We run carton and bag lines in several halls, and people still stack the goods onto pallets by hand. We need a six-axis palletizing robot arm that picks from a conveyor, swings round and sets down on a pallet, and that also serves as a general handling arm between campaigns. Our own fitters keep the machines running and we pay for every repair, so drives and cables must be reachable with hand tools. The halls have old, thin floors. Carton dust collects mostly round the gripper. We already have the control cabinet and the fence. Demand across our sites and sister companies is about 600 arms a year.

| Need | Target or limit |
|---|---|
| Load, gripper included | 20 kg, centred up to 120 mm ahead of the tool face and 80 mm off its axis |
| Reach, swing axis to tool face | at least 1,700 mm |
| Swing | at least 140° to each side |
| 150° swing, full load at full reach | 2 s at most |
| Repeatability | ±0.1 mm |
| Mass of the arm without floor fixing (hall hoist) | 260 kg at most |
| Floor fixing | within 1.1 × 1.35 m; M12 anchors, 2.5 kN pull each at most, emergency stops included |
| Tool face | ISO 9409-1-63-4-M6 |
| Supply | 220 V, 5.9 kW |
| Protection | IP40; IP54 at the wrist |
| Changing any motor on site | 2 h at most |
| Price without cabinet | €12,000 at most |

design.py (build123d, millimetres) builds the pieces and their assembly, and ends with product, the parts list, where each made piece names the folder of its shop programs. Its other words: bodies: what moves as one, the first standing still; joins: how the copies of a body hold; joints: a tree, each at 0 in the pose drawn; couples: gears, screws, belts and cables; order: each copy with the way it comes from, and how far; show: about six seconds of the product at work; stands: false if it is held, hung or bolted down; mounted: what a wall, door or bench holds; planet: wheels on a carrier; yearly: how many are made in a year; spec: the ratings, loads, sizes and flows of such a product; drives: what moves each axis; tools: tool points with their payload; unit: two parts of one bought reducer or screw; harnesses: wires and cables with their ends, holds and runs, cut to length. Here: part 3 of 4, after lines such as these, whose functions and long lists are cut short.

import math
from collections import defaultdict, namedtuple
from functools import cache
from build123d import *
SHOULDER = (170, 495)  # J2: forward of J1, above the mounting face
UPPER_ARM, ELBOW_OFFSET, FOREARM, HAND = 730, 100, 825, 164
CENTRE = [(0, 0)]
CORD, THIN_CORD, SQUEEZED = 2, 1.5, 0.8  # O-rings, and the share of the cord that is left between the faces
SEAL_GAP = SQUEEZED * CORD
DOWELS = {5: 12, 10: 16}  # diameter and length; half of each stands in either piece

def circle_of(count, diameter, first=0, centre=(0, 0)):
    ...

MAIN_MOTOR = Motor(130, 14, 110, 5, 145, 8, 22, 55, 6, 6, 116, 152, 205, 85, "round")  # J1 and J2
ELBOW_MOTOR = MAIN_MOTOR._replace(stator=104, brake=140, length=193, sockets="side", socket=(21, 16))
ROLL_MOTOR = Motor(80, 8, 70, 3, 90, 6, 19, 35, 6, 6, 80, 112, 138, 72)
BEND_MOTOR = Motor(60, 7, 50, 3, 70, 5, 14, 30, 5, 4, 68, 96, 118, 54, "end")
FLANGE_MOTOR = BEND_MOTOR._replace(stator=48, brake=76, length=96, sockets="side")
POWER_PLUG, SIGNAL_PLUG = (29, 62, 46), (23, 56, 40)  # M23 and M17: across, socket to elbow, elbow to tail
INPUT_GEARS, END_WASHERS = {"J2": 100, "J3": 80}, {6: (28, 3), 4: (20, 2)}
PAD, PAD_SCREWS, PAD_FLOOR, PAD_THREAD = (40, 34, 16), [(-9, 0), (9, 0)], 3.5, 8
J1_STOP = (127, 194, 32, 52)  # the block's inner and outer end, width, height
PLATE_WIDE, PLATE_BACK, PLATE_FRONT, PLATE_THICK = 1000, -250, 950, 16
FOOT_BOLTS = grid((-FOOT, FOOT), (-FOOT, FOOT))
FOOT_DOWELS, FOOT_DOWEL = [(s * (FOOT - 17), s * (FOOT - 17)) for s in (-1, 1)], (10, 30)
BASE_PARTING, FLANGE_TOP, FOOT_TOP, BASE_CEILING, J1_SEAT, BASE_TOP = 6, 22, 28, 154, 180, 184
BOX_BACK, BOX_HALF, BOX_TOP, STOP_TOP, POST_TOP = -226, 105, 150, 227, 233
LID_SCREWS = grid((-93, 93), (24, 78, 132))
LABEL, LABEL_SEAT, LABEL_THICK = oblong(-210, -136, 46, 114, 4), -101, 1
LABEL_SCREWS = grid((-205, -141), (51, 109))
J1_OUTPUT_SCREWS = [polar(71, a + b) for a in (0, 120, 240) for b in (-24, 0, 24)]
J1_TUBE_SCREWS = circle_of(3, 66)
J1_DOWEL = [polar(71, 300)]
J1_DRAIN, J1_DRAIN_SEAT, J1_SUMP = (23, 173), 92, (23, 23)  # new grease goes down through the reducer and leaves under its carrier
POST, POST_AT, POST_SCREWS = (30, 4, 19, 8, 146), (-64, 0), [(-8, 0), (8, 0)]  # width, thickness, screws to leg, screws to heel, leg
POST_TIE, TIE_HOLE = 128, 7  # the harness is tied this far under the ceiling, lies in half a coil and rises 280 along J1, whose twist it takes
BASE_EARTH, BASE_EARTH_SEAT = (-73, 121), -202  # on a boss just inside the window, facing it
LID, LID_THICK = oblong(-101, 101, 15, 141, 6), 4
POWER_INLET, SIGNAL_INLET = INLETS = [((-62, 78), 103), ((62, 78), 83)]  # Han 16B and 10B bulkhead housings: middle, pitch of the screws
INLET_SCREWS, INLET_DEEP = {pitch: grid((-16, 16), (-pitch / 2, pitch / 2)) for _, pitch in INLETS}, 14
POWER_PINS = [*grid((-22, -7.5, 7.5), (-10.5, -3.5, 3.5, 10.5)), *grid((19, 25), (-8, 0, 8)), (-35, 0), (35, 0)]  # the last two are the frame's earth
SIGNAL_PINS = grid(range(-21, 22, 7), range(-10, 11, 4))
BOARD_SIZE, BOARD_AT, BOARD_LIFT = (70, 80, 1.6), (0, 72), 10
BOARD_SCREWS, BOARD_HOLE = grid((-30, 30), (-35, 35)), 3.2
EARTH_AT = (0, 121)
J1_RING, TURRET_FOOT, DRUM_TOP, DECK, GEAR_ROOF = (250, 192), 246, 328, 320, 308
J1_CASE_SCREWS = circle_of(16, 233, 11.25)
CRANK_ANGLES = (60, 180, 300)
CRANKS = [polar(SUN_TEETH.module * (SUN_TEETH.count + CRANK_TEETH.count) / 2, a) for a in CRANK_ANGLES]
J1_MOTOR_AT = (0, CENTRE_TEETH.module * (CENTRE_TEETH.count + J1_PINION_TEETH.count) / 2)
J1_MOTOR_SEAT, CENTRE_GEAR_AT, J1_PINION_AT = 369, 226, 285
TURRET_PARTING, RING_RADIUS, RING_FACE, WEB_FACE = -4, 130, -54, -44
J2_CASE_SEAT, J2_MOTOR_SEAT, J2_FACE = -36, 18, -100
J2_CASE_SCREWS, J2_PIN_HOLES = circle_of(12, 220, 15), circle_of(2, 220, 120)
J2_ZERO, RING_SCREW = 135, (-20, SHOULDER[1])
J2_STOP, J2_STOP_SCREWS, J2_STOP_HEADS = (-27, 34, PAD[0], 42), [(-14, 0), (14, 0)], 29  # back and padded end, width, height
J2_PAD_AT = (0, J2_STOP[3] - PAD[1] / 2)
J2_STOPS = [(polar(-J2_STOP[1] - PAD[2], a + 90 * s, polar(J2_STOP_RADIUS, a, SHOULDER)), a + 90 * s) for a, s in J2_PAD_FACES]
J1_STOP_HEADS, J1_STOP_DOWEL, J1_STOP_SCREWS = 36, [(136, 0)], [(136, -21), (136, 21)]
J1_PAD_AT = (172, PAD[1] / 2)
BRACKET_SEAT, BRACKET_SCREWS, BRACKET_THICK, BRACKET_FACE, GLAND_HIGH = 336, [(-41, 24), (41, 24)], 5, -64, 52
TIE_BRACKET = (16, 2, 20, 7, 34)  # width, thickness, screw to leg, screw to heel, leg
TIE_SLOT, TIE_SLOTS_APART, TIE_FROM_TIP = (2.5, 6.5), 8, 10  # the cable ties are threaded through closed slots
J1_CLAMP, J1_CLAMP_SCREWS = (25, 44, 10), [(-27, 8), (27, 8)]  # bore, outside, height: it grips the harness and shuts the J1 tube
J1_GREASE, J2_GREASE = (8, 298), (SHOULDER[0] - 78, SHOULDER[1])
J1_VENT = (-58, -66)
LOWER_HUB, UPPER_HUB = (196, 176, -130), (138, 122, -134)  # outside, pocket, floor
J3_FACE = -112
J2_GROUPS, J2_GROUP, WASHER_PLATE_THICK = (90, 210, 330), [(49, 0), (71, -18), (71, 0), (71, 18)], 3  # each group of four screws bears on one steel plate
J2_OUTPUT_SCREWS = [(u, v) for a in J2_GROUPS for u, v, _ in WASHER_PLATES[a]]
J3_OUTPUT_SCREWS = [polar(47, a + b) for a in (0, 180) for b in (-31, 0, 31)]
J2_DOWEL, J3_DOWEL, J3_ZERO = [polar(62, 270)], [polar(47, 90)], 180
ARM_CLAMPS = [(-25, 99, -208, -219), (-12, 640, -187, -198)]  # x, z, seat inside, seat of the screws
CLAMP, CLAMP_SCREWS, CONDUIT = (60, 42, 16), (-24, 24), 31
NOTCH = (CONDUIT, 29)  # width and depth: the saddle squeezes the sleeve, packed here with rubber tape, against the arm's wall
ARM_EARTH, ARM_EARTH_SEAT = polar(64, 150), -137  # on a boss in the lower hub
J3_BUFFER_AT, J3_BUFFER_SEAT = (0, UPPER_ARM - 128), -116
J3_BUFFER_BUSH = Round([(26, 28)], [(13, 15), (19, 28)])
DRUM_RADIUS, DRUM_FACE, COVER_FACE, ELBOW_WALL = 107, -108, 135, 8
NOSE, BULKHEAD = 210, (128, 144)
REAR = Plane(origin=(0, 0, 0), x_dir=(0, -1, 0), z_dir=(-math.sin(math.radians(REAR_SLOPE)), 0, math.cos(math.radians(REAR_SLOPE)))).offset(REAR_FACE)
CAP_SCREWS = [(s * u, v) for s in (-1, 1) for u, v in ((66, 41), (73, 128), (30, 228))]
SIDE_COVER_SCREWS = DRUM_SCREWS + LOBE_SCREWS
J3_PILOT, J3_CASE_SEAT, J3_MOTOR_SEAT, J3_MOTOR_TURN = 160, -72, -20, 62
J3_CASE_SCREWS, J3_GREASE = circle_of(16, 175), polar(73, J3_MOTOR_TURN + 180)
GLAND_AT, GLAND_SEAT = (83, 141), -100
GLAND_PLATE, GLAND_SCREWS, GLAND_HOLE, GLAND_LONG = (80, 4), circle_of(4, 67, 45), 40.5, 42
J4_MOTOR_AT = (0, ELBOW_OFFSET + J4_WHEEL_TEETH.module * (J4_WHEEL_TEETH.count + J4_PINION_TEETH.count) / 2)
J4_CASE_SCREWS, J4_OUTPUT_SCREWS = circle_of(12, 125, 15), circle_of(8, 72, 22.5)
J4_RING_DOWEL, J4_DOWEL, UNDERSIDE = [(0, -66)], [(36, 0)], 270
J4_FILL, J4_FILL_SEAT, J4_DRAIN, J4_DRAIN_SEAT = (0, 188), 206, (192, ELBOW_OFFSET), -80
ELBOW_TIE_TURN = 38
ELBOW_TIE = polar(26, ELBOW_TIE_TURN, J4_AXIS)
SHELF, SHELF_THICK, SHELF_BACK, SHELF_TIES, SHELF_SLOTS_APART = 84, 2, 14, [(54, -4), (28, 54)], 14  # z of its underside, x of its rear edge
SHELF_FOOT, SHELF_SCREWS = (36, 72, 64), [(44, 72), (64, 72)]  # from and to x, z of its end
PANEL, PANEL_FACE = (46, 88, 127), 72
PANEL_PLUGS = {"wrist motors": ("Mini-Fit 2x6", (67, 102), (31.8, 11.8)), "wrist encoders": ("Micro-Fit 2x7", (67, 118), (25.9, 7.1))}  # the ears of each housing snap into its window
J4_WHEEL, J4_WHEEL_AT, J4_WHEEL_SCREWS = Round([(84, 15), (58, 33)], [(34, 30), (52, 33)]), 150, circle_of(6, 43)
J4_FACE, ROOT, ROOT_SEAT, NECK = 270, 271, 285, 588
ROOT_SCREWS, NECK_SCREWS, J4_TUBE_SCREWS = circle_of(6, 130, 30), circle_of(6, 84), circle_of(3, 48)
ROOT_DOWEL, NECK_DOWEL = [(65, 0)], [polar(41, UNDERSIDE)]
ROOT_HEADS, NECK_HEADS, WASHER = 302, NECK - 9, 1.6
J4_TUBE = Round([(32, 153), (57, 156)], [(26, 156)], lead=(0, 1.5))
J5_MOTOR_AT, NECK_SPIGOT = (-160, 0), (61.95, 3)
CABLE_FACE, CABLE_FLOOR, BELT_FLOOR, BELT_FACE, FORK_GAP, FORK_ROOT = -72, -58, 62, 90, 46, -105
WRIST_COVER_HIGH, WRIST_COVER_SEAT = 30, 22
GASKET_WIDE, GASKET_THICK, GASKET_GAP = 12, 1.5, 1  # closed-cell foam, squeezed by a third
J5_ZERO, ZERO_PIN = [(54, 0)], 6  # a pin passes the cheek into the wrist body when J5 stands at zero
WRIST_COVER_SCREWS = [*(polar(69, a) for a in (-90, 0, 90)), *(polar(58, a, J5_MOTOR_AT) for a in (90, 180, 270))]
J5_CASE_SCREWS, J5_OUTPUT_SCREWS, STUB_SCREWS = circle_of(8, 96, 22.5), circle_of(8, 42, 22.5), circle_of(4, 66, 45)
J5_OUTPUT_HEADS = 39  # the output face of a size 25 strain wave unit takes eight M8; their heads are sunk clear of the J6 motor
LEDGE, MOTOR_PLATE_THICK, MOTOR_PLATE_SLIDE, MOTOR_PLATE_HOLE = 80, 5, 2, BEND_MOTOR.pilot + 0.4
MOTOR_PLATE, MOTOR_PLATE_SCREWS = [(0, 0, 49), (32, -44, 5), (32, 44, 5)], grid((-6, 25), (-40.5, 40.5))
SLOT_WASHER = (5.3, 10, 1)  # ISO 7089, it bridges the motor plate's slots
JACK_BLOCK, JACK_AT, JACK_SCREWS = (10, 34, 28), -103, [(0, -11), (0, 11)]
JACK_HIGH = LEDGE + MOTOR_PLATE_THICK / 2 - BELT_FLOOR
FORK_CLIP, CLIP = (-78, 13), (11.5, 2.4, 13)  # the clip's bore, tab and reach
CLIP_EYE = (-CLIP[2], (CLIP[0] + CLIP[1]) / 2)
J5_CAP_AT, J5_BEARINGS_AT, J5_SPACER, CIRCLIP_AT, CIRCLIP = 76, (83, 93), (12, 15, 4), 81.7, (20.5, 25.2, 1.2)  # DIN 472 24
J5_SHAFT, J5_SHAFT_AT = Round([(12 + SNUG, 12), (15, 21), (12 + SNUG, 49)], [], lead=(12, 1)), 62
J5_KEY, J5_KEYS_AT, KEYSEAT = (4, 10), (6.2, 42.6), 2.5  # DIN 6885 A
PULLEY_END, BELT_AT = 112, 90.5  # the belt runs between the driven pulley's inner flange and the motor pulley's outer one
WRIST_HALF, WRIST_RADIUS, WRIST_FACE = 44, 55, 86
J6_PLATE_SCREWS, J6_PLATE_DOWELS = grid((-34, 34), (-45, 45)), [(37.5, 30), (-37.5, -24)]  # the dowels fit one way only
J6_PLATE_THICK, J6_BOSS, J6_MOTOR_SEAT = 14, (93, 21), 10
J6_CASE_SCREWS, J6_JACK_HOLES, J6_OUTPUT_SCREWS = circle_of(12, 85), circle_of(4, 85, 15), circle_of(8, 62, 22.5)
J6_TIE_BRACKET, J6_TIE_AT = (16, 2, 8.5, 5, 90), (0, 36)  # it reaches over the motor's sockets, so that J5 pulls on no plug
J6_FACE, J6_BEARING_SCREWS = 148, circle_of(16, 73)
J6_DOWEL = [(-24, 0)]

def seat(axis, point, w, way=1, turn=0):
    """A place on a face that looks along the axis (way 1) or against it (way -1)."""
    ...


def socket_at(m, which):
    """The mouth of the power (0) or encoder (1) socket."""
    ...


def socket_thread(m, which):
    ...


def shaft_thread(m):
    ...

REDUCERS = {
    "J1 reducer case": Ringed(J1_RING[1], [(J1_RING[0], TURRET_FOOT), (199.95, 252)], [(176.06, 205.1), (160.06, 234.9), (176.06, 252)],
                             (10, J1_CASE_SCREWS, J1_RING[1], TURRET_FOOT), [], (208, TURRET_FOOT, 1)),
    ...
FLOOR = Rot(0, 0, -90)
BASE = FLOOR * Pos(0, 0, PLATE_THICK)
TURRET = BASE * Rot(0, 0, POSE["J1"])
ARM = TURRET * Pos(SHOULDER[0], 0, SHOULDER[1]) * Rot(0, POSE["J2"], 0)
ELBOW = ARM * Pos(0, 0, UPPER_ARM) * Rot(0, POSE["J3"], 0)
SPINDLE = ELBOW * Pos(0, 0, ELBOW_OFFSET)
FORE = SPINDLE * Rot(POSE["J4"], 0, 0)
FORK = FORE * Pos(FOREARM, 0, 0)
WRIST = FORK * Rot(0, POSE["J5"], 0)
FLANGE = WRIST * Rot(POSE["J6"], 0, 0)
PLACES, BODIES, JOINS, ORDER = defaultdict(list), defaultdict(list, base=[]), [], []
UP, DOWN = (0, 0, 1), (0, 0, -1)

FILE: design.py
def point(frame, *xyz):
    return [round(v, 3) for v in (frame * Pos(*xyz)).position]


def heading(frame, *xyz):
    return [round(v, 6) for v in ((frame * Pos(*xyz)).position - frame.position).normalized()]


def copy_of(piece, body, place):
    PLACES[piece].append(place)
    BODIES[body].append(f"{piece}-{len(PLACES[piece])}")
    return BODIES[body][-1]


class Bench:
    """A sub-assembly, step by step. A piece comes in from the way that is given in its own frame."""

    def __init__(self, name=None):
        self.name, self.steps = name, [] if name else ORDER

    def step(self, names, place, way, travel):
        self.steps.append({"put": names, "from": heading(place, *way), "travel": travel} if self.steps else {"put": names})
        return names

    def put(self, piece, body, *places, way=UP, travel=80):
        return self.step([copy_of(piece, body, p) for p in places], places[0], way, travel)

    def unit(self, parts, place, way=UP, travel=120):
        return self.step([copy_of(piece, body, place) for piece, body in parts.items()], place, way, travel)

    def screws(self, size, length, body, place, points, z, way=1, kind="Cap", sunk=2):
        return self.put(f"{kind} screw M{size}x{length}", body, *(place * seat("z", p, z, way) for p in points), travel=length + sunk)

    def dowels(self, d, body, place, points, z, host, way=1, length=None):
        """z: the host's face, which looks this way."""
        length = length or DOWELS[d]
        pins = self.put(f"Dowel {d}x{length}", body, *(place * seat("z", p, z - way * length / 2, way) for p in points), travel=length)
        pressed(*((pin, host) for pin in pins))

    def diamond_pin(self, d, body, place, at, z, host, way=1, length=None, toward=(0, 0)):
        length, turn = length or DOWELS[d], math.degrees(math.atan2(at[1] - toward[1], at[0] - toward[0]))
        pressed((*self.put(f"Diamond pin {d}x{length}", body, place * seat("z", at, z - way * length / 2, way, turn), travel=length), host))

    def edge_bush(self, axis, body, place, host):
        pressed((*self.put(f"{axis} edge bush", body, place, travel=40), host))

    def round_a_corner(self, frame, *moves):
        """The last piece comes in by several moves, listed from its place outward."""
        self.steps[-1] = {"put": self.steps[-1]["put"], "path": [[round(math.hypot(*m) * v, 3) for v in heading(frame, *m)] for m in moves]}

    def o_ring(self, body, place, bore, z, way=1, cord=CORD, travel=80):
        """z: the face that comes down on it."""
        self.put(f"O-ring {bore}x{cord}", body, place * seat("z", (0, 0), z - SQUEEZED * cord / 2 * way, way), travel=travel)

    def take(self, group, place, way=UP, travel=150):
        ORDER.append({"group": group.name, "steps": group.steps})
        self.step(["@" + group.name], place, way, travel)


def motor_group(axis, kind, m, body, place, plug_turns=(), rotor_turn=0, cord=CORD):
    group = Bench(f"{axis} motor")
    group.unit({f"{kind} motor stator": body, f"{kind} motor rotor": f"{axis} rotor", f"{kind} motor brake": body, f"{kind} motor encoder": body}, place)
    PLACES[f"{kind} motor rotor"][-1] = place * Rot(0, 0, rotor_turn)  # so that its pinion meshes
    if cord:
        group.o_ring(body, place, m.pilot, SQUEEZED * cord, cord=cord)
    for k, turn in enumerate(plug_turns):
        group.put(("Motor power plug", "Motor encoder plug")[k], body, place * socket_at(m, k) * Rot(0, 0, turn), travel=20)
    return group


def shaft_end(group, body, place, size, z):
    group.put(f"End washer M{size}", body, place * Pos(0, 0, z))
    group.put(f"Shaft screw M{size} with thread lock", body, place * Pos(0, 0, z + END_WASHERS[size][1]))


def motor_screws(bench, m, body, place, length):
    bench.screws(m.screw, length, body, place, circle_of(4, m.circle, 45), -m.plate, -1)


def pressed(*pairs):
    JOINS.extend([a, b, "press"] for a, b in pairs)


def stop_group(name, piece, place, dowel, pads):
    group = Bench(name)
    block_copy, = group.put(piece, "turret", place)
    points, z, way = dowel
    group.dowels(10, "turret", place, points, z, block_copy, way)
    for pad in pads:
        group.put("Buffer pad", "turret", place * pad)
        group.screws(4, 10, "turret", place * pad, PAD_SCREWS, PAD_FLOOR, kind="Button")
    return group


def gland_on(bench, body, place, thick):
    bench.put("Conduit gland", body, place)
    bench.put("Gland nut", body, place * seat("z", (0, 0), -thick, -1), travel=20)


def earth_point(bench, body, place):
    """It gives the ring terminal under the screw, whose wire leaves along the place's x."""
    bench.put("Earth lock washer", body, place)
    screw, = bench.put("Earth screw", body, place * Pos(0, 0, 0.8))
    return {"on": screw, "by": "ring M4", "at": point(place, 0, 0, 0), "out": heading(place, 1, 0, 0), "row": heading(place, *UP)}


# Cap screws are class 12.9. Screws go in with thread lock, the grease plugs with thread sealant, the earth screws bare.
# The screws of the ABS covers have a dry nylon patch instead: liquid thread lock cracks ABS.
robot = Bench()
robot.put("Floor plate", "base", FLOOR)
robot.dowels(FOOT_DOWEL[0], "base", FLOOR, FOOT_DOWELS[:1], PLATE_THICK, "Floor plate-1", length=FOOT_DOWEL[1])
robot.diamond_pin(FOOT_DOWEL[0], "base", FLOOR, FOOT_DOWELS[1], PLATE_THICK, "Floor plate-1", length=FOOT_DOWEL[1])

# J1: the reducer goes under the turret, then the base onto its carrier
gearing = Bench("J1 gearing")
CRANK_PLACES = [BASE * seat("z", p, CENTRE_GEAR_AT, 1, angle) for p, angle in zip(CRANKS, CRANK_ANGLES)]
gearing.unit({"J1 reducer case": "turret", "J1 reducer carrier": "base", "J1 reducer centre bearing": "J1 gear"}, TURRET).extend(
    copy_of("J1 reducer crank gear", f"J1 crank {k + 1}", place) for k, place in enumerate(CRANK_PLACES))
gearing.o_ring("turret", TURRET, *REDUCERS["J1 reducer case"].groove)
gearing.o_ring("base", TURRET, *REDUCERS["J1 reducer carrier"].groove)
gearing.diamond_pin(10, "base", BASE, *J1_DOWEL, J1_SEAT, "J1 reducer carrier-1", -1)
centre_gear = Bench("J1 centre gear and bearing")
centre_gear.put("J1 centre gear", "J1 gear", TURRET * seat("z", (0, 0), CENTRE_GEAR_AT))
centre_gear.unit({"J1 gear bearing outer ring": "turret", "J1 gear bearing inner ring": "J1 gear"}, TURRET * Pos(0, 0, GEAR_ROOF))
gearing.take(centre_gear, TURRET)
pedestal = Bench("pedestal")
pedestal.put("Turret", "turret", TURRET)
pedestal.put("J1 lip seal", "turret", TURRET * Pos(0, 0, DECK), way=DOWN, travel=100)
pedestal.take(gearing, TURRET, DOWN)
pedestal.screws(10, 70, "turret", TURRET, J1_CASE_SCREWS, J1_RING[1], -1)
stop = TURRET * Pos(0, 0, TURRET_FOOT - J1_STOP[3])
pads = [seat("y", J1_PAD_AT, s * J1_STOP[2] / 2, s) for s in (-1, 1)]
pedestal.take(stop_group("J1 stop", "J1 stop block", stop, (J1_STOP_DOWEL, J1_STOP[3], 1), pads), stop, DOWN)
pedestal.screws(12, 30, "turret", stop, J1_STOP_SCREWS, J1_STOP_HEADS, -1, sunk=40)
pedestal.put("Base", "base", BASE, way=DOWN)
pedestal.screws(12, 50, "base", BASE, J1_OUTPUT_SCREWS, BASE_CEILING, -1)
pedestal.o_ring("base", BASE, 52, BASE_CEILING, -1, travel=170)
pedestal.put("J1 cable tube", "base", BASE * Pos(0, 0, BASE_CEILING - 4), way=DOWN, travel=350)
pedestal.screws(5, 12, "base", BASE, J1_TUBE_SCREWS, BASE_CEILING - 4, -1)
pedestal.edge_bush("J1", "base", BASE * seat("z", (0, 0), BASE_CEILING - 4, -1), "J1 cable tube-1")
pedestal.put("Grease plug", "base", BASE * seat("y", J1_DRAIN, J1_DRAIN_SEAT))
post = BASE * seat("z", POST_AT, BASE_CEILING, -1, 90)
pedestal.put("Harness post", "base", post, travel=170)
pedestal.screws(5, 12, "base", post, POST_SCREWS, POST[1])
pressed(("J1 lip seal-1", "Turret-1"), ("J1 gear bearing inner ring-1", "J1 centre gear-1"))
robot.take(pedestal, BASE)
label = BASE * seat("y", (0, 0), LABEL_SEAT, -1)
robot.put("Rating plate", "base", label)
robot.screws(3, 6, "base", label, LABEL_SCREWS, LABEL_THICK, kind="Button")
robot.put("Washer M16", "base", *(BASE * Pos(*p, FOOT_TOP) for p in FOOT_BOLTS))
robot.put("Spring washer M16", "base", *(BASE * Pos(*p, FOOT_TOP + 3) for p in FOOT_BOLTS))
robot.screws(16, 50, "base", BASE, FOOT_BOLTS, FOOT_TOP + 6.5)

bracket = Bench("cable bracket")
foot = TURRET * Pos(0, 0, BRACKET_SEAT)
bracket.put("Cable bracket", "turret", foot)
gland_on(bracket, "turret", foot * seat("y", (0, GLAND_HIGH), BRACKET_FACE, -1), BRACKET_THICK)
robot.take(bracket, foot, (0, -1, 0), 200)
robot.screws(6, 16, "turret", foot, BRACKET_SCREWS, BRACKET_THICK)

J1_MOTOR = TURRET * seat("z", J1_MOTOR_AT, J1_MOTOR_SEAT, -1, 180)
motor = motor_group("J1", "Main", MAIN_MOTOR, "turret", J1_MOTOR, (0, 30), 180)
motor.put("J1 pinion", "J1 rotor", TURRET * seat("z", J1_MOTOR_AT, J1_PINION_AT), way=DOWN)
shaft_end(motor, "J1 rotor", J1_MOTOR, 6, MAIN_MOTOR.reach + 1)
robot.take(motor, J1_MOTOR, DOWN)
motor_screws(robot, MAIN_MOTOR, "turret", J1_MOTOR, 25)

# J2
J2_UNIT = TURRET * seat("y", SHOULDER, J2_CASE_SEAT, -1)
J2_OUTPUT = ARM * seat("y", (0, 0), J2_CASE_SEAT, -1)
gearing = Bench("J2 reducer")
gearing.step([copy_of("J2 reducer case", "turret", J2_UNIT), copy_of("J2 reducer carrier", "upper arm", J2_OUTPUT)], J2_UNIT, UP, 0)
gearing.o_ring("turret", J2_UNIT, *REDUCERS["J2 reducer case"].groove)
gearing.o_ring("upper arm", J2_UNIT, *REDUCERS["J2 reducer carrier"].groove)
gearing.put("J2 face seal", "upper arm", J2_UNIT * Pos(0, 0, 51))  # its lip is drawn 1 into the case that it presses on
pressed(("J2 face seal-1", "J2 reducer carrier-1"))  # it is stretched on by hand
gearing.diamond_pin(10, "upper arm", J2_OUTPUT, *J2_DOWEL, J2_CASE_SEAT - J2_FACE, "J2 reducer carrier-1")
robot.take(gearing, J2_UNIT)
robot.screws(12, 35, "turret", J2_UNIT, J2_CASE_SCREWS, 16)
J2_MOTOR = TURRET * seat("y", SHOULDER, J2_MOTOR_SEAT, -1, -90)
motor = motor_group("J2", "Main", MAIN_MOTOR, "turret", J2_MOTOR, (40, 40))
motor.put("J2 input gear", "J2 rotor", J2_MOTOR)
motor.screws(6, 60, "J2 rotor", J2_MOTOR, CENTRE, INPUT_GEARS["J2"])
robot.take(motor, J2_MOTOR, DOWN)
motor_screws(robot, MAIN_MOTOR, "turret", J2_MOTOR, 25)
for (at, way), name in zip(J2_STOPS, ("front", "rear")):
    stop = TURRET * seat("y", at, RING_FACE, -1, way)
    robot.take(stop_group(f"J2 {name} stop", "J2 stop block", stop, (CENTRE, 0, -1), [seat("x", J2_PAD_AT, J2_STOP[1])]), stop)
    robot.screws(12, 50, "turret", stop, J2_STOP_SCREWS, J2_STOP_HEADS, sunk=15)
robot.screws(4, 10, "turret", TURRET * seat("x", RING_SCREW, SHOULDER[0] + RING_RADIUS - 0.3), CENTRE, 0, kind="Button")
robot.put("Grease plug", "turret", TURRET * seat("y", J1_GREASE, -126, -1))
robot.put("Grease plug", "turret", TURRET * seat("z", J1_VENT, DECK), travel=30)
robot.put("Grease plug", "turret", TURRET * seat("y", J2_GREASE, 1), travel=30)

arm = Bench("upper arm")
arm.put("Upper arm", "upper arm", ARM)
buffer = ARM * seat("y", J3_BUFFER_AT, J3_BUFFER_SEAT)
arm.unit({"J3 buffer": "upper arm", "J3 buffer bush": "upper arm"}, buffer, travel=80)
arm.screws(12, 30, "upper arm", buffer, CENTRE, J3_BUFFER_BUSH.inside[0][1])
arm.put("Grease plug", "upper arm", *(ARM * seat("y", (0, z), hub[2] - 3, -1) for hub, z in ((LOWER_HUB, 0), (UPPER_HUB, UPPER_ARM))))
robot.take(arm, J2_OUTPUT)
robot.put("J2 washer plate", "upper arm", *(ARM * seat("y", (0, 0), LOWER_HUB[2], -1, a) for a in J2_GROUPS), travel=110)
robot.screws(12, 55, "upper arm", ARM * seat("y", (0, 0), LOWER_HUB[2], -1), J2_OUTPUT_SCREWS, WASHER_PLATE_THICK)

# J3 and J4, built on the bench
J3_UNIT, J4_UNIT = ELBOW * seat("y", (0, 0), J3_CASE_SEAT, -1), SPINDLE * seat("x", (0, 0), 0)
elbow = Bench("elbow")
elbow.put("Elbow housing", "elbow", ELBOW)
gearing = Bench("J3 reducer")
gearing.step([copy_of("J3 reducer case", "elbow", J3_UNIT), copy_of("J3 reducer carrier", "upper arm", ARM * seat("y", (0, UPPER_ARM), J3_CASE_SEAT, -1))], J3_UNIT, UP, 0)
gearing.o_ring("elbow", J3_UNIT, J3_PILOT, -SQUEEZED * THIN_CORD, -1, THIN_CORD)
gearing.o_ring("upper arm", J3_UNIT, *REDUCERS["J3 reducer carrier"].groove)
gearing.diamond_pin(10, "upper arm", PLACES["J3 reducer carrier"][0], *J3_DOWEL, J3_CASE_SEAT - J3_FACE, "J3 reducer carrier-1")
elbow.take(gearing, J3_UNIT)
elbow.screws(8, 40, "elbow", J3_UNIT, J3_CASE_SCREWS, 24)
elbow.put("J4 lip seal", "elbow", J4_UNIT * seat("z", (0, 0), BULKHEAD[1] - 1, -1), way=DOWN, travel=100)
pressed(("J4 lip seal-1", "Elbow housing-1"))
elbow.o_ring("elbow", J4_UNIT, 109, REDUCERS["J4 circular spline"].start)
elbow.diamond_pin(5, "elbow", J4_UNIT, *J4_RING_DOWEL, NOSE, "Elbow housing-1")
gearing = Bench("J4 gearing")
gearing.unit({"J4 circular spline": "elbow", "J4 flexspline": "forearm", "J4 wave generator": "J4 gear"}, J4_UNIT)
gearing.put("J4 ring", "elbow", J4_UNIT * Pos(0, 0, NOSE), way=DOWN, travel=100)
gearing.put("J4 wheel", "J4 gear", J4_UNIT * Pos(0, 0, J4_WHEEL_AT), way=DOWN)
gearing.screws(4, 40, "J4 gear", J4_UNIT, J4_WHEEL_SCREWS, J4_WHEEL_AT, -1)
elbow.take(gearing, J4_UNIT)
elbow.screws(6, 60, "elbow", J4_UNIT, J4_CASE_SCREWS, 256)
elbow.o_ring("forearm", J4_UNIT, 36, J4_FACE + SEAL_GAP)
output = Bench("J4 disc")  # its pins are pressed in at the bench, so that no force passes the reducer's bearing
output.put("J4 output disc", "forearm", J4_UNIT * Pos(0, 0, J4_FACE - 3))
output.diamond_pin(5, "forearm", J4_UNIT, *J4_DOWEL, J4_FACE, "J4 output disc-1", -1)
output.diamond_pin(5, "forearm", J4_UNIT, *ROOT_DOWEL, ROOT_SEAT, "J4 output disc-1")
elbow.take(output, J4_UNIT, travel=80)
elbow.screws(8, 25, "forearm", J4_UNIT, J4_OUTPUT_SCREWS, ROOT_SEAT)
elbow.o_ring("forearm", J4_UNIT, 36, ROOT_SEAT)
tube, place = Bench("J4 tube"), J4_UNIT * Pos(0, 0, ROOT_SEAT - J4_TUBE.outside[0][1])
tube.put("J4 cable tube", "forearm", place)
for z, way in ((0, -1), (J4_TUBE.outside[-1][1], 1)):
    tube.edge_bush("J4", "forearm", place * seat("z", (0, 0), z, way), "J4 cable tube-1")
elbow.take(tube, place, travel=180)
elbow.screws(4, 10, "forearm", J4_UNIT, J4_TUBE_SCREWS, ROOT_SEAT + 3, kind="Button")
tie = ELBOW * seat("x", ELBOW_TIE, BULKHEAD[0], -1, 90 + ELBOW_TIE_TURN)
elbow.put("Tie bracket", "elbow", tie)
elbow.round_a_corner(ELBOW, (-50, 0, 0), (0, 160, 0))
elbow.screws(5, 10, "elbow", tie, CENTRE, TIE_BRACKET[1])
J4_MOTOR = ELBOW * seat("x", J4_MOTOR_AT, BULKHEAD[0])
motor = motor_group("J4", "J4", ROLL_MOTOR, "elbow", J4_MOTOR, cord=THIN_CORD)
motor.put("J4 pinion", "J4 rotor", J4_MOTOR * Pos(0, 0, ROLL_MOTOR.spigot + 1))
shaft_end(motor, "J4 rotor", J4_MOTOR, 6, ROLL_MOTOR.reach + 1)
elbow.take(motor, J4_MOTOR, DOWN, 260)
motor_screws(elbow, ROLL_MOTOR, "elbow", J4_MOTOR, 16)
elbow.put("Harness bracket", "elbow", ELBOW)
elbow.round_a_corner(ELBOW, (0, 1, 0), (-12, 0, -14), (0, 180, 0))
elbow.screws(5, 12, "elbow", ELBOW * seat("y", (0, 0), J3_MOTOR_SEAT), [(u, -v) for u, v in SHELF_SCREWS], SHELF_THICK)
J3_MOTOR = ELBOW * seat("y", (0, 0), J3_MOTOR_SEAT, -1, J3_MOTOR_TURN)
motor = motor_group("J3", "J3", ELBOW_MOTOR, "elbow", J3_MOTOR)
motor.put("J3 input gear", "J3 rotor", J3_MOTOR)
motor.screws(6, 40, "J3 rotor", J3_MOTOR, CENTRE, INPUT_GEARS["J3"])
elbow.take(motor, J3_MOTOR, DOWN, 280)
motor_screws(elbow, ELBOW_MOTOR, "elbow", J3_MOTOR, 25)
elbow.put("Grease plug", "elbow", ELBOW * seat("y", J3_GREASE, J3_MOTOR_SEAT), travel=200)
elbow.put("Grease plug", "elbow", ELBOW * seat("x", J4_FILL, J4_FILL_SEAT + 1))
elbow.put("Grease plug", "elbow", ELBOW * seat("y", J4_DRAIN, J4_DRAIN_SEAT - 1, -1))
gland, plate = Bench("elbow gland"), ELBOW * seat("y", GLAND_AT, GLAND_SEAT, -1)
gland.put("Gland plate", "elbow", plate)
gland_on(gland, "elbow", plate * Pos(0, 0, GLAND_PLATE[1]), GLAND_PLATE[1])
elbow.take(gland, plate)
elbow.screws(4, 10, "elbow", plate, GLAND_SCREWS, GLAND_PLATE[1], kind="Button")
robot.take(elbow, J3_UNIT, DOWN)
robot.screws(14, 40, "upper arm", ARM * seat("y", (0, UPPER_ARM), UPPER_HUB[2], -1), J3_OUTPUT_SCREWS, 0)

# J5, built on the bench
J5_UNIT, J5_OUTPUT, J6_UNIT = FORK * seat("y", (0, 0), 0), WRIST * seat("y", (0, 0), 0), WRIST * seat("x", (0, 0), 0)
wrist = Bench("wrist")
wrist.put("Fork", "forearm", FORK)
wrist.diamond_pin(5, "forearm", J4_UNIT, *NECK_DOWEL, NECK, "Fork-1", -1)
tilting = Bench("wrist body")
tilting.put("Wrist body", "wrist", WRIST)
tilting.dowels(5, "wrist", J6_UNIT, J6_PLATE_DOWELS[:1], WRIST_FACE, "Wrist body-1")
tilting.diamond_pin(5, "wrist", J6_UNIT, J6_PLATE_DOWELS[1], WRIST_FACE, "Wrist body-1", toward=J6_PLATE_DOWELS[0])
tilting.unit({"J5 support bearing outer ring": "wrist", "J5 support bearing inner ring": "forearm"}, J5_UNIT * Pos(0, 0, -WRIST_HALF), DOWN)
tilting.o_ring("wrist", J5_OUTPUT, 16, REDUCERS["J5 flexspline"].start)
wrist.take(tilting, FORK, (1, 0, 0))
wrist.step([copy_of("J5 circular spline", "forearm", J5_UNIT), copy_of("J5 flexspline", "wrist", J5_OUTPUT)], J5_UNIT, UP, 80)
wrist.put("Output screw M8 with thread lock", "wrist", *(J5_OUTPUT * seat("z", p, J5_OUTPUT_HEADS, -1) for p in J5_OUTPUT_SCREWS))
wrist.round_a_corner(WRIST, (0, -25, 0), (130, 0, 0))  # in by the mouth; the key reaches them through the support bearing
wrist.put("J5 hollow stub", "forearm", J5_UNIT * Pos(0, 0, CABLE_FLOOR - 4), way=DOWN)
wrist.screws(4, 12, "forearm", J5_UNIT, STUB_SCREWS, CABLE_FLOOR - 4, -1)
wrist.edge_bush("J5", "forearm", J5_UNIT * seat("z", (0, 0), CABLE_FLOOR - 4, -1), "J5 hollow stub-1")
pressed((*wrist.put("Sealing plug", "forearm", J5_UNIT * seat("z", J5_ZERO[0], CABLE_FLOOR + 1.5, -1)), "Fork-1"))
shaft = Bench("J5 input")
shaft.put("J5 input shaft", "J5 input", J5_UNIT * Pos(0, 0, J5_SHAFT_AT))
for k, y in enumerate(J5_BEARINGS_AT):
    if k:
        shaft.put("J5 bearing spacer", "J5 input", J5_UNIT * Pos(0, 0, y - J5_SPACER[2]))
    _, inner = shaft.unit({"J5 input bearing outer ring": "forearm", "J5 input bearing inner ring": "J5 input"}, J5_UNIT * Pos(0, 0, y))
    pressed((inner, "J5 input shaft-1"))
inner_key, outer_key = (J5_UNIT * Pos(0, 0, J5_SHAFT_AT + z) for z in J5_KEYS_AT)
shaft.put("Parallel key", "J5 input", outer_key, way=(1, 0, 0))
shaft.put("J5 bearing cap", "forearm", J5_UNIT * Pos(0, 0, J5_CAP_AT))
shaft.put("J5 circlip", "forearm", J5_UNIT * Pos(0, 0, CIRCLIP_AT), way=DOWN)
shaft.put("J5 lip seal", "forearm", J5_UNIT * Pos(0, 0, J5_CAP_AT), way=DOWN)
shaft.put("Parallel key", "J5 input", inner_key, way=(1, 0, 0))  # after the seal, whose lip it would cut
# Pulley and wave generator are pressed on at the bench, each with the anvil under the shaft's other end
shaft.put("J5 driven pulley", "J5 input", J5_UNIT * seat("z", (0, 0), PULLEY_END, -1), way=DOWN)
shaft.put("J5 wave generator", "J5 input", J5_UNIT, way=DOWN)
shaft_end(shaft, "J5 input", J5_UNIT, 4, PULLEY_END)
shaft_end(shaft, "J5 input", J5_UNIT * seat("z", (0, 0), REDUCERS["J5 wave generator"].start, -1), 4, 0)
wrist.o_ring("forearm", J5_UNIT, *REDUCERS["J5 circular spline"].groove)
wrist.take(shaft, J5_UNIT)
wrist.screws(5, 30, "forearm", J5_UNIT, J5_CASE_SCREWS, J5_CAP_AT + 8)
pressed(("J5 support bearing outer ring-1", "Wrist body-1"), ("J5 lip seal-1", "J5 bearing cap-1"),
        ("J5 wave generator-1", "J5 input shaft-1"), ("J5 driven pulley-1", "J5 input shaft-1"))
J5_MOTOR = J5_UNIT * Pos(*J5_MOTOR_AT, LEDGE)
motor = motor_group("J5", "J5", BEND_MOTOR, "forearm", J5_MOTOR, cord=None)
motor.put("J5 motor plate", "forearm", J5_MOTOR)
motor_screws(motor, BEND_MOTOR, "forearm", J5_MOTOR, 12)
wrist.take(motor, J5_MOTOR)
wrist.put("J5 belt", "forearm", J5_UNIT * Pos(0, 0, BELT_AT))
wrist.put("J5 motor pulley", "J5 rotor", J5_MOTOR * seat("z", (0, 0), BEND_MOTOR.reach + 1, -1), way=DOWN)  # it slides over the key and into the slack belt
shaft_end(wrist, "J5 rotor", J5_MOTOR, 4, BEND_MOTOR.reach + 1)
jack, place = Bench("belt jack"), J5_UNIT * Pos(JACK_AT, 0, BELT_FLOOR)
jack.put("Jack block", "forearm", place)
jack.put("Lock nut M4", "forearm", place * seat("x", (0, JACK_HIGH), JACK_BLOCK[0] / 2))
jack.put("Jack bolt", "forearm", place * seat("x", (0, JACK_HIGH), 10))
wrist.take(jack, place)
wrist.screws(4, 35, "forearm", place, JACK_SCREWS, JACK_BLOCK[2])
wrist.put("Washer M5", "forearm", *(J5_MOTOR * Pos(*p, MOTOR_PLATE_THICK) for p in MOTOR_PLATE_SCREWS))
wrist.screws(5, 16, "forearm", J5_MOTOR, MOTOR_PLATE_SCREWS, MOTOR_PLATE_THICK + SLOT_WASHER[2])  # once the jack has tensioned the belt
wrist.put("Forearm", "forearm", FORE, way=(-1, 0, 0))
for p in NECK_SCREWS:
    wrist.put("Washer M6", "forearm", J4_UNIT * Pos(*p, NECK_HEADS - WASHER), way=(*p, 0))
    wrist.screws(6, 25, "forearm", J4_UNIT, [p], NECK_HEADS - WASHER, -1)
    wrist.round_a_corner(J4_UNIT, (0, 0, -26), (3 * p[0], 3 * p[1], 0))
robot.take(wrist, J4_UNIT)
for p in ROOT_SCREWS:
    robot.put("Washer M8", "forearm", J4_UNIT * Pos(*p, ROOT_HEADS))
    robot.screws(8, 30, "forearm", J4_UNIT, [p], ROOT_HEADS + WASHER, sunk=30)

# The harnesses are threaded now; their clamps, the J6 unit, the lid and the covers close over them
robot.put("J1 cable clamp", "turret", foot * Pos(0, 0, BRACKET_THICK))
robot.round_a_corner(foot, (0, 0, 10), (0, 22, 0), (-200, 0, 0))
robot.screws(5, 16, "turret", foot, J1_CLAMP_SCREWS, BRACKET_THICK + J1_CLAMP[2])
for (x, z, y, head), moves in zip(ARM_CLAMPS, ([(0, 20, 0), (0, 0, -80)], [(0, 5, 0), (0, 0, 45), (12, 0, 0), (0, 0, 30)])):
    robot.put("Conduit clamp", "upper arm", ARM * Pos(x, y, z - CLAMP[2] / 2))
    robot.round_a_corner(ARM, *moves, (0, -120, 0))
    robot.screws(5, 20, "upper arm", ARM * seat("y", (x, z), head, -1), [(u, 0) for u in CLAMP_SCREWS], 0)

EARTHS = {"base earth": earth_point(robot, "base", BASE * seat("x", BASE_EARTH, BASE_EARTH_SEAT, -1, 240)),
          "arm earth": earth_point(robot, "upper arm", ARM * seat("y", ARM_EARTH, ARM_EARTH_SEAT, -1, 105))}
clip = FORK * seat("y", FORK_CLIP, CABLE_FLOOR, -1)
robot.put("Cable clip", "forearm", clip)
robot.screws(4, 10, "forearm", clip, CENTRE, CLIP[1], kind="Button")
hand, plate = Bench("J6 unit"), J6_UNIT * Pos(0, 0, WRIST_FACE)
J6_MOTOR = plate * Pos(0, 0, J6_MOTOR_SEAT) * Rot(0, 0, 90)
hand.put("J6 plate", "wrist", plate)
tie = plate * seat("z", J6_TIE_AT, 0, -1)
hand.put("J6 tie bracket", "wrist", tie)
hand.screws(4, 8, "wrist", tie, CENTRE, J6_TIE_BRACKET[1])
hand.take(motor_group("J6", "J6", FLANGE_MOTOR, "wrist", J6_MOTOR, cord=THIN_CORD), plate, DOWN)
motor_screws(hand, FLANGE_MOTOR, "wrist", J6_MOTOR, 16)
hand.o_ring("wrist", J6_UNIT, 56, REDUCERS["J6 circular spline"].start)
hand.unit({"J6 circular spline": "wrist", "J6 flexspline": "flange", "J6 wave generator": "J6 rotor"}, J6_UNIT)
PLACES["J6 wave generator"][0] *= Rot(0, 0, 90)  # onto the motor's key
hand.screws(4, 16, "wrist", J6_UNIT, J6_CASE_SCREWS, 117)
shaft_end(hand, "J6 rotor", J6_MOTOR, 4, FLANGE_MOTOR.reach + 1)
face = FLANGE * seat("x", (0, 0), J6_FACE - 3)
hand.o_ring("flange", face, 26, 0)
output = Bench("tool flange")  # its pin is pressed in at the bench, so that no force passes the reducer's bearing
output.put("Tool flange", "flange", face)
output.diamond_pin(5, "flange", J6_UNIT, *J6_DOWEL, J6_FACE, "Tool flange-1", -1)
hand.take(output, face, travel=80)
hand.screws(5, 16, "flange", face, J6_OUTPUT_SCREWS, 11)
robot.take(hand, plate)  # on flange sealant
robot.screws(5, 20, "wrist", plate, J6_PLATE_SCREWS, 8, sunk=80)
lid, LID_FACE = Bench("connector lid"), BASE * seat("x", (0, 0), BOX_BACK, -1, 180)
BOARD = LID_FACE * seat("z", BOARD_AT, -BOARD_LIFT, -1, 180)
lid.put("Connector lid", "base", LID_FACE)
for name, (at, pitch) in zip(("Power inlet", "Encoder inlet"), INLETS):
    lid.put(name, "base", LID_FACE * Pos(*at, LID_THICK))
    lid.screws(4, 8, "base", LID_FACE * Pos(*at), INLET_SCREWS[pitch], LID_THICK + 4)
EARTHS["lid earth"] = earth_point(lid, "base", LID_FACE * seat("z", EARTH_AT, 0, -1, 180))
lid.put("Board spacer", "base", *(BOARD * Pos(*p, -BOARD_LIFT) for p in BOARD_SCREWS))
lid.put("Encoder battery board", "base", BOARD)
lid.screws(3, 6, "base", BOARD, BOARD_SCREWS, BOARD_SIZE[2], kind="Button")
robot.take(lid, LID_FACE)
robot.screws(5, 12, "base", LID_FACE, LID_SCREWS, LID_THICK)
for place in (FORK * seat("y", (0, 0), CABLE_FACE, -1), FORK * seat("y", (0, 0), BELT_FACE)):
    robot.put("Wrist cover gasket", "forearm", place)
    robot.put("Wrist cover", "forearm", place * Pos(0, 0, GASKET_GAP))
    robot.screws(4, 30, "forearm", place, WRIST_COVER_SCREWS, GASKET_GAP + WRIST_COVER_SEAT)
robot.put("Elbow rear cap", "elbow", ELBOW * REAR.location)
robot.screws(4, 16, "elbow", ELBOW * REAR.location, CAP_SCREWS, 9)
place = ELBOW * seat("y", (0, 0), COVER_FACE)
robot.put("Elbow side cover", "elbow", place)
robot.screws(4, 12, "elbow", place, [(u, -v) for u, v in SIDE_COVER_SCREWS], 4)


# ================================================================ wiring
# The cabinet, which is left out, holds the supplies, six servo drives and the stop circuit. Its two cables plug into the lid.
#   220 V three-phase PWM, drive n to motor n, power inlet, rated and peak: J1 and J2 12 and 30 A, J3 8.7 and 22 A, J4 4.2 and 12.6 A on 40 A contacts;
#   J5 2.6 and 7.8 A, J6 1.6 and 4.8 A on 16 A contacts
#   24 V, brake output n to brake n, encoder inlet: 0.8 A for J1 to J3, 0.4 A for the wrist; the brakes close without it
#   5 V 70 mA with its own return and an RS-485 pair, drive n to encoder n, encoder inlet and battery board
#   3.6 V, the lithium cell on the battery board to each encoder's turn counter, through a resistor of its own
#   The cabinet's breaker guards the mains, and each drive trips on its motor's current and heat.
#   Base, lid, upper arm and each motor are earthed through the power inlet's frame, whose contacts lead; a motor's bare flange earths its casting.
#   The encoder cables' screens pass every plug on a pin of their own, and are earthed to the lid through the board's spacers.
#   The stop buttons and the fence open two contactors ahead of the drives and cut the 24 V of the brakes.
PHASES = {1: (4, 12), 2: (4, 12), 3: (2.5, 8.7), 4: (1.25, 4.2), 5: (0.5, 2.6), 6: (0.5, 1.6)}  # mm2, amps; the 40 A contacts of J1 to J4 take AWG 16 at least
ENCODER_CORES = ("red", "black", "blue", "violet", "grey", "orange", "brown")
TO_DRIVE = 5  # of these cores go on to the inlet
DATA = (2, 3, 4)  # of these cores the data pair and its drain wire lie in a thin screened cable; the others are twisted pairs of fine wire
M23_PINS = (1, 2, 6, 3, 4, 5)  # U, V, W, earth and brake on a 5 + PE insert, whose third contact leads and is bonded to the shell
WRAP = f"white sleeve {CONDUIT - 2}"  # in each gland and saddle the wires are wound with rubber tape until they fill it
WRIST_AXES = (5, 6)


def encoder_nets(axis):
    return [f"+5V_{axis}", f"0V_{axis}", f"SD{axis}+", f"SD{axis}-", "SCREEN", f"VBAT{axis}", "BAT-"]


def motor_cores(axis):
    """Net, its pin in the base, wire and amps, in the order of the motor's pins."""
    (size, amps), brake = PHASES[axis], 0.8 if axis < 4 else 0.4
    thin = 1.25 if axis == 3 else 0.25  # the least that the plug's contacts take
    return [*((f"{phase}{axis}", f"power.{3 * axis - 2 + k}", f"{size} mm2 flex {colour}", amps) for k, (phase, colour) in enumerate(zip("UVW", ("red", "white", "black")))),
            ("PE", "earths.1", f"{size} mm2 flex green-yellow", 0),
            *((f"BRAKE{axis}{pole}", f"brakes.{2 * axis - 1 + k}", f"{thin} mm2 flex {colour}", brake) for k, (pole, colour) in enumerate(zip("+-", ("brown", "blue"))))]


def far_end(kind, axis, k, count):
    """Where the arm's harness ends for core k of an axis: at its motor, or at the wrist's plug."""
    if axis in WRIST_AXES:
        return f"wrist {kind}s", str(count * WRIST_AXES.index(axis) + k + 1)
    return f"{kind}{axis}", str(M23_PINS[k] if kind == "motor" and axis <= 2 else k + 1)


def motor_wires(axis, in_wrist=False):
    ends = lambda k, near: (near, ".".join(far_end("motor", axis, k, 6)), f"motor{axis}.{k + 1}")[in_wrist:][:2]
    return [[net, *ends(k, near), wire, amps] for k, (net, near, wire, amps) in enumerate(motor_cores(axis))]


def encoder_ends(axis, k, in_wrist):
    """The J6 data cable is stripped just ahead of the clip, so that nothing but fine twisted wire has to follow J5."""
    last = "stripped" if axis == 6 and k in DATA else f"encoder{axis}"
    return ((f"board{axis}", str(k + 1)), far_end("encoder", axis, k, len(ENCODER_CORES)), (last, str(k + 1)))[in_wrist:][:2]


def encoder_wires(axis, in_wrist=False):
    return [[net, *map(".".join, encoder_ends(axis, k, in_wrist)), f"0.14 mm2 flex {ENCODER_CORES[k]}", 0.1] for k, net in enumerate(encoder_nets(axis)) if k not in DATA]


def encoder_cable(axis, in_wrist=False):
    (start, _), (end, _) = encoder_ends(axis, DATA[0], in_wrist)
    return {"kind": "3x0.08 screened robot cable", "from": start, "to": end,
            "cores": [[encoder_nets(axis)[k], *(pin for _, pin in encoder_ends(axis, k, in_wrist)), ENCODER_CORES[k], 0.1] for k in DATA]}


def inlet_end(name, inlet, pins):
    back = LID_FACE * Pos(*inlet[0], LID_THICK - INLET_DEEP)
    middle = [sum(p) / len(pins) for p in zip(*pins)][::-1]
    return {"on": name, "by": "ferrule", "at": point(back, *middle, 0), "out": heading(back, *DOWN),
            "pins": {str(k + 1): point(back, u, v, 0) for k, (v, u) in enumerate(pins)}}


def plug_ends(axis):
    ends = {}
    for end, plug, part, by, (_, elbow, tail) in (("motor", "Motor power plug", "stator", "M23 6", POWER_PLUG), ("encoder", "Motor encoder plug", "encoder", "M17 7", SIGNAL_PLUG)):
        place = PLACES[plug][axis - 1]
        ends[f"{end}{axis}"] = {"on": f"Main motor {part}-{axis}", "drawn": f"{plug}-{axis}", "by": by, "at": point(place, tail, 0, elbow),
                                "out": heading(place, 1, 0, 0), "fitted_in_place": True, "keyed": "numbered sleeves"}
    return ends


def socket_ends(axis, m, frame):
    ends = {}
    for k, (end, by) in enumerate((("motor", "Mega-Fit 2x3" if m is ELBOW_MOTOR else "Mini-Fit 2x3"), ("encoder", "Micro-Fit 2x4"))):
        mouth = frame * socket_at(m, k)
        ends[f"{end}{axis}"] = {"on": f"J{axis} motor {'encoder' if m.sockets == 'end' else 'stator'}-1", "by": by, "at": point(mouth, 0, 0, 0),
                                "out": heading(mouth, *UP), "row": heading(mouth, 1, 0, 0), "keyed": "numbered sleeves"}
    if m is ROLL_MOTOR:
        ends[f"motor{axis}"]["amps"] = 13  # the high-current contacts of this housing
    return ends


def wrist_plugs(other, way):
    return {name: {"on": "Harness bracket-1", "by": by, "at": point(ELBOW, x, PANEL_FACE, z), "out": heading(ELBOW, 0, way, 0), "row": heading(ELBOW, 1, 0, 0),
                   "mates": f"{other}.{name}"} for name, (by, (x, z), _) in PANEL_PLUGS.items()}


def hold(frame, at, along, **how):
    return {**how, "at": point(frame, *at), "along": heading(frame, *along)}


def run(start, length, end, *legs, cover=None):
    """legs: a frame and the points in it that the fitter leads the bundle through."""
    return {"via": [start, length, *(point(frame, *p) for frame, *points in legs for p in points), end], **({"cover": cover} if cover else {})}


HARNESSES = [
    {"name": "Inlet to board", "after": "Encoder battery board-1",
     "ends": {"inlet": inlet_end("Encoder inlet-1", SIGNAL_INLET, SIGNAL_PINS[2 * len(PHASES):]), "board": {"board": "Encoder battery board-1", "ref": "J7"}},
     "runs": [run("inlet", 130, "board", (LID_FACE, (55, 90, -48), (25, 108, -52)), cover="twisted")],
     "wires": [[net, *(f"{end}.{TO_DRIVE * (axis - 1) + k + 1}" for end in ("inlet", "board")), f"AWG26 {ENCODER_CORES[k]}", 0.1]
               for axis in PHASES for k, net in enumerate(encoder_nets(axis)[:TO_DRIVE])]},
    {"name": "Arm", "after": "@wrist",
     "ends": {"power": inlet_end("Power inlet-1", POWER_INLET, POWER_PINS), "brakes": inlet_end("Encoder inlet-1", SIGNAL_INLET, SIGNAL_PINS[:2 * len(PHASES)]),
              "earths": {"by": "splice", **hold(BASE, (-62, -66, 78), UP)}, **EARTHS,
              **{f"board{axis}": {"board": "Encoder battery board-1", "ref": f"J{axis}", "keyed": "numbered sleeves"} for axis in PHASES},
              **plug_ends(1), **plug_ends(2), **socket_ends(3, ELBOW_MOTOR, J3_MOTOR), **socket_ends(4, ROLL_MOTOR, J4_MOTOR), **wrist_plugs("Wrist", 1)},
     "holds": {"post": hold(BASE, (-96, 0, BASE_CEILING - POST_TIE), (0, 1, 0), tie="Harness post-1"),
               "above J1": hold(foot, (0, 0, BRACKET_THICK + J1_CLAMP[2] / 2), UP, by="J1 cable clamp-1"),
               "turret gland": hold(TURRET, (0, BRACKET_FACE - 5, BRACKET_SEAT + GLAND_HIGH), (0, -1, 0), by="Conduit gland-1"),
               **{name: hold(ARM, (x, y + NOTCH[1] / 2, z), UP, by=f"Conduit clamp-{k + 1}") for k, (name, (x, z, y, _)) in enumerate(zip(("lower clamp", "upper clamp"), ARM_CLAMPS))},
               "elbow gland": hold(ELBOW, (GLAND_AT[0], GLAND_SEAT - 9, GLAND_AT[1]), (0, 1, 0), by="Conduit gland-2"),
               **{f"elbow tie {k + 1}": hold(ELBOW, (*at, SHELF + SHELF_THICK + 9), (lean, 1, 0), tie="Harness bracket-1")
                  for k, (at, lean) in enumerate(zip(SHELF_TIES, (-0.35, 0)))}},
     # The loop between lid and post lets the lid come off and lie open, to change the cell
     "runs": [run("power", 305, "post", (BASE, (-165, 62, 72), (-150, 25, 52), (-172, -35, 42), (-140, -70, 38), (-105, -55, 30)), cover="ties"),
              run("brakes", 290, "post", (BASE, (-170, -50, 64), (-150, 10, 76), (-112, -10, 76), (-108, -68, 62)), cover="ties"),
              *(run(f"board{axis}", 290, "post", (BASE, (-140, 30, 88), (-116, -30, 104), (-104, -70, 70)), cover="tape") for axis in PHASES),
              run("lid earth", 110, "power", (LID_FACE, (-35, 118, -20), (-55, 100, -42))), run("earths", 108, "post"),
              run("base earth", 185, "earths", (BASE, (-185, -84, 94), (-130, -82, 102), (-78, -70, 108))),
              run("post", 595, "above J1", (BASE, (-80, 58, 25), (-25, 92, 22), (35, 82, 20), (52, 42, 20), (25, 10, 30), (2, 1, 62), (0, 0, 110)), cover="sleeve"),
              run("above J1", 255, "motor1", (TURRET, (-30, 10, 388), (-80, 36, 372), (-132, 85, 366)), cover="sleeve"),
              run("above J1", 245, "encoder1", (TURRET, (-28, 8, 394), (-70, 34, 416), (-106, 66, 456)), cover="sleeve"),
              run("above J1", 200, "motor2", (TURRET, (30, 10, 388), (72, 32, 380), (108, 56, 358)), cover="sleeve"),
              run("above J1", 265, "encoder2", (TURRET, (28, 8, 394), (78, 42, 402), (110, 118, 385)), cover="sleeve"),
              run("above J1", 96, "turret gland", cover="sleeve"),
              run("turret gland", 495, "lower clamp", (TURRET, (4, -140, 383), (30, -186, 370), (74, -219, 360), (126, -234, 368), (165, -232, 402), (175, -219, 451),
                                                       (156, -205, 498), (122, -196, 535)), cover=WRAP),
              run("lower clamp", 148, "arm earth", (ARM, (-40, -187, 128), (-66, -173, 114), (-72, -152, 76))),
              run("lower clamp", 543, "upper clamp", (ARM, (-34, -185, 330)), cover=WRAP),
              run("upper clamp", 365, "elbow gland", (ARM, (-9, -181, 684), (4, -201, 722), (33, -222, 749), (76, -233, 759), (118, -222, 753), (152, -195, 739)), cover=WRAP),
              run("elbow gland", 125, "elbow tie 1", (ELBOW, (82, -90, 137), (70, -45, 106)), cover="sleeve"),
              run("elbow tie 1", 66, "elbow tie 2"),
              run("elbow tie 1", 122, "motor4", (ELBOW, (36, 36, 110), (26, 50, 142)), cover="sleeve"),
              run("elbow tie 1", 148, "encoder4", (ELBOW, (28, 38, 112), (14, 51, 146), (24, 47, 172)), cover="tape"),
              run("elbow tie 2", 115, "motor3", (ELBOW, (36, 98, 90), (43, 114, 72)), cover="sleeve"),
              run("elbow tie 2", 150, "encoder3", (ELBOW, (26, 78, 102), (24, 100, 109), (23, 120, 104), (23, 128, 88), (23, 120, 72), (24, 104, 68)), cover="tape"),
              run("elbow tie 2", 112, "wrist motors", (ELBOW, (31, 98, 98), (49, 114, 100), (66, 98, 102)), cover="sleeve"),
              run("elbow tie 2", 112, "wrist encoders", (ELBOW, (26, 88, 96), (32, 106, 100), (47, 113, 108), (62, 106, 116)), cover="tape")],
     "wires": [["PE", "earths.1", "power.19", "4 mm2 flex green-yellow"], ["PE", "lid earth.1", "power.20", "2.5 mm2 flex green-yellow"],
               ["PE", "base earth.1", "earths.1", "4 mm2 flex green-yellow"], ["PE", "arm earth.1", "earths.1", "2.5 mm2 flex green-yellow"],
               *(wire for axis in PHASES for wire in motor_wires(axis) + encoder_wires(axis))],
     "cables": [encoder_cable(axis) for axis in PHASES]},
    {"name": "Wrist", "after": "@wrist",
     "ends": {**wrist_plugs("Arm", -1), **socket_ends(5, BEND_MOTOR, J5_MOTOR), **socket_ends(6, FLANGE_MOTOR, J6_MOTOR),
              "stripped": {"by": "strip", "body": "forearm", **hold(clip, (-15, *CLIP_EYE), (1, 0, 0))}},
     "holds": {"behind J4": hold(SPINDLE, (BULKHEAD[0] - TIE_BRACKET[4] + TIE_FROM_TIP, 0, 0), (1, 0, 0), tie="Tie bracket-1"),
               "clip": hold(clip, (0, *CLIP_EYE), (1, 0, 0), by="Cable clip-1"),
               **{name: hold(WRIST, (WRIST_FACE - J6_TIE_BRACKET[4] + TIE_FROM_TIP, y, 39.5), (1, 0, 0), tie="J6 tie bracket-1")
                  for name, y in (("J6 motor tie", 6.5), ("J6 encoder tie", -6.5))}},
     "runs": [run("wrist motors", 84, "behind J4", (ELBOW, (68, 28, 101), (80, 5, 100)), cover="sleeve"),
              run("wrist encoders", 90, "behind J4", (ELBOW, (67, 28, 113), (80, 5, 103)), cover="tape"),
              run("behind J4", 675, "stripped", (FORE, (290, 0, 0), (580, 0, 0)), (FORK, (-204, -26, 0), (-160, -60, 0)), cover="sleeve"),
              run("stripped", 15, "clip", cover="sleeve"),
              run("clip", 190, "motor5", (FORK, (-44, -70, 27), (-78, -76, 52), (-116, -80, 36)), cover="sleeve"),
              run("clip", 200, "encoder5", (FORK, (-44, -74, -27), (-78, -84, -53), (-118, -84, -34)), cover="tape"),
              run("clip", 275, "J6 motor tie", (FORK, (-44, -84, 3), (-16, -93, 3), (0, -72, 3), (0, -30, 3)), (WRIST, (0, 10, 2), (-14, 26, 8), (-30, 19, 22), (-16, 8, 38)), cover="sleeve"),
              run("clip", 268, "J6 encoder tie", (FORK, (-44, -84, -3), (-16, -93, -3), (0, -72, -3), (0, -30, -3)), (WRIST, (0, 8, -3), (-16, 21, -2), (-32, 8, 16), (-18, -5, 37)), cover="twisted"),
              run("J6 motor tie", 47, "motor6"), run("J6 encoder tie", 40, "encoder6")],
     "wires": [*(wire for axis in WRIST_AXES for wire in motor_wires(axis, True) + encoder_wires(axis, True)),
               *([encoder_nets(6)[k], f"stripped.{k + 1}", f"encoder6.{k + 1}", f"0.08 mm2 flex {ENCODER_CORES[k]}", 0.1] for k in DATA)],
     "cables": [encoder_cable(axis, True) for axis in WRIST_AXES]},
]

# ================================================================ parts list
RED, BLACK, BRIGHT = "#e2261a paint", "#232326 paint", "steel"
IRON, DUCTILE, CAST_AL, BAR_AL = "cast iron", "ductile iron", "aluminium A356", "aluminium 6061-T6"  # the foundry delivers A356 in T6
MILD, C45, GEAR_STEEL = "mild steel S235", "steel C45", "alloy steel 42CrMo4"

MADE = {
    "Floor plate": (MILD, BLACK), "Base": (IRON, BLACK), "Connector lid": (MILD, BLACK), "Rating plate": ("aluminium 5052-H32", "#3a3a3e paint"),
    "Encoder battery board": ("FR4", "green plastic"), "J1 cable tube": (C45, "blackened steel"), "J1 centre gear": (GEAR_STEEL, BRIGHT),
    "J1 pinion": (GEAR_STEEL, BRIGHT), "Turret": (DUCTILE, RED), "J1 stop block": (C45, "blackened steel"), "J2 stop block": (C45, "blackened steel"),
    "Buffer pad": ("rubber NBR", "#c4ea3c plastic"),
    "Cable bracket": (MILD, BLACK), "Tie bracket": (MILD, "zinc steel"), "Upper arm": (DUCTILE, RED), "Conduit clamp": (MILD, "zinc steel"),
    "Elbow housing": (CAST_AL, RED), "Elbow rear cap": ("ABS", "#232326 plastic"), "Elbow side cover": ("ABS", "#232326 plastic"), "Gland plate": (MILD, BLACK),
    "J4 pinion": (GEAR_STEEL, BRIGHT), "J4 wheel": (GEAR_STEEL, BRIGHT), "J4 ring": (BAR_AL, BLACK), "J4 output disc": (C45, "blackened steel"),
    "J4 cable tube": (C45, "blackened steel"), "Forearm": (CAST_AL, RED), "Fork": (CAST_AL, RED), "Wrist cover": ("ABS", "#2c2c30 plastic"),
    "J5 motor plate": (MILD, "zinc steel"), "Jack block": (C45, "blackened steel"), "J5 motor pulley": (BAR_AL, "aluminium"),
    "J5 driven pulley": (BAR_AL, "aluminium"), "J5 input shaft": (C45, BRIGHT), "J5 bearing cap": (BAR_AL, "aluminium"),
    "J5 hollow stub": (C45, "blackened steel"), "Wrist body": (CAST_AL, RED), "J6 plate": (BAR_AL, "#3c3a3a paint"), "Tool flange": (C45, "blackened steel"),
    "Harness post": (MILD, "zinc steel"), "Wrist cover gasket": ("foam", "black rubber"), "J6 tie bracket": (MILD, "zinc steel"),
    "Harness bracket": (MILD, "zinc steel"), "J2 washer plate": (C45, "blackened steel"),
}
MOTORS = {  # size, name, grams of stator, rotor, brake and encoder
    "Main": (MAIN_MOTOR, "AC servo motor 130 flange 1800 W 220 V, 11.5 N m rated, 28.7 N m peak, 3000 rpm top and 1500 rated, shaft seal, 24 V brake 20 N m, absolute encoder", (5700, 2500, 1700, 400)),
    "J3": (ELBOW_MOTOR, "AC servo motor 130 flange 1300 W 220 V, 8.3 N m rated, 20.8 N m peak, 3000 rpm top and 1500 rated, shaft seal, 24 V brake 12 N m, absolute encoder", (4700, 2100, 1700, 400)),
    "J4": (ROLL_MOTOR, "AC servo motor 80 flange 750 W 220 V, 2.39 N m rated, 7.2 N m peak, 6000 rpm top and 3000 rated, shaft seal, 24 V brake 3.2 N m, absolute encoder", (1500, 650, 600, 120)),
    "J5": (BEND_MOTOR, "AC servo motor 60 flange 400 W 220 V, 1.27 N m rated, 3.8 N m peak, 6000 rpm top and 3000 rated, shaft seal, 24 V brake 1.5 N m, absolute encoder", (760, 320, 340, 70)),
    "J6": (FLANGE_MOTOR, "AC servo motor 60 flange 200 W 220 V, 0.64 N m rated, 1.9 N m peak, 6000 rpm top and 3000 rated, shaft seal, 24 V brake 1.5 N m, absolute encoder", (520, 220, 340, 70)),
}
GEARBOXES = {  # name, grams of each part
    "hollow cycloidal reducer RV-100C, ratio 36.75, with main bearings and seal": {
        "J1 reducer case": 9000, "J1 reducer carrier": 9700, "J1 reducer crank gear": 210, "J1 reducer centre bearing": 60},
    "cycloidal reducer RV-110E, ratio 111, with main bearings and seal": {"J2 reducer case": 6400, "J2 reducer carrier": 11000, "J2 input gear": 640},
    "cycloidal reducer RV-40E, ratio 121, with main bearings and seal": {"J3 reducer case": 3900, "J3 reducer carrier": 5400, "J3 input gear": 450},
    "hollow strain wave reducer size 32, ratio 50, with crossed roller bearing": {"J4 circular spline": 1750, "J4 flexspline": 850, "J4 wave generator": 650},
    "high-torque strain wave reducer size 25, ratio 80, with crossed roller bearing": {"J5 circular spline": 880, "J5 flexspline": 420, "J5 wave generator": 190},
    "strain wave reducer size 20, ratio 50, with crossed roller bearing": {"J6 circular spline": 460, "J6 flexspline": 420, "J6 wave generator": 110},
}


def male(size, pitch, start, end):
    return [{"male": True, "d": size, "pitch": pitch, "from": [0, 0, start], "to": [0, 0, end]}]


def female(size, pitch, start, end):
    return [dict(male(size, pitch, start, end)[0], male=False)]


def bought(name, grams, finish=BRIGHT, **more):
    return {"bought": name, "grams": grams, "finish": finish, **{key: value for key, value in more.items() if value}}


RUBBER = {"finish": "black rubber", "material": "rubber NBR"}
PIECES = {name: {"folder": name.lower().replace(" ", "_"), "material": material, "finish": finish} for name, (material, finish) in MADE.items()}
for kind, (size, name, grams) in MOTORS.items():
    threads = (socket_thread(size, 0), shaft_thread(size), [], socket_thread(size, 1))
    for part, g, t in zip(("stator", "rotor", "brake", "encoder"), grams, threads):
        PIECES[f"{kind} motor {part}"] = bought(name, g, BRIGHT if part == "rotor" else "#1c1c1f paint", threads=t)
for name, parts in GEARBOXES.items():
    PIECES.update({part: bought(name, g, threads=part in REDUCERS and REDUCERS[part].threads) for part, g in parts.items()})
for name in PLACES:
    for start, standard in (("Cap screw", "ISO4762"), ("Button screw", "ISO7380"), ("O-ring", "ORING"), ("Washer", "ISO7089"), ("Dowel", "ISO2338")):
        if name.startswith(start):
            PIECES[name] = {"bought": name.replace(start, standard), **({"finish": "zinc steel"} if "screw" in name else {})}
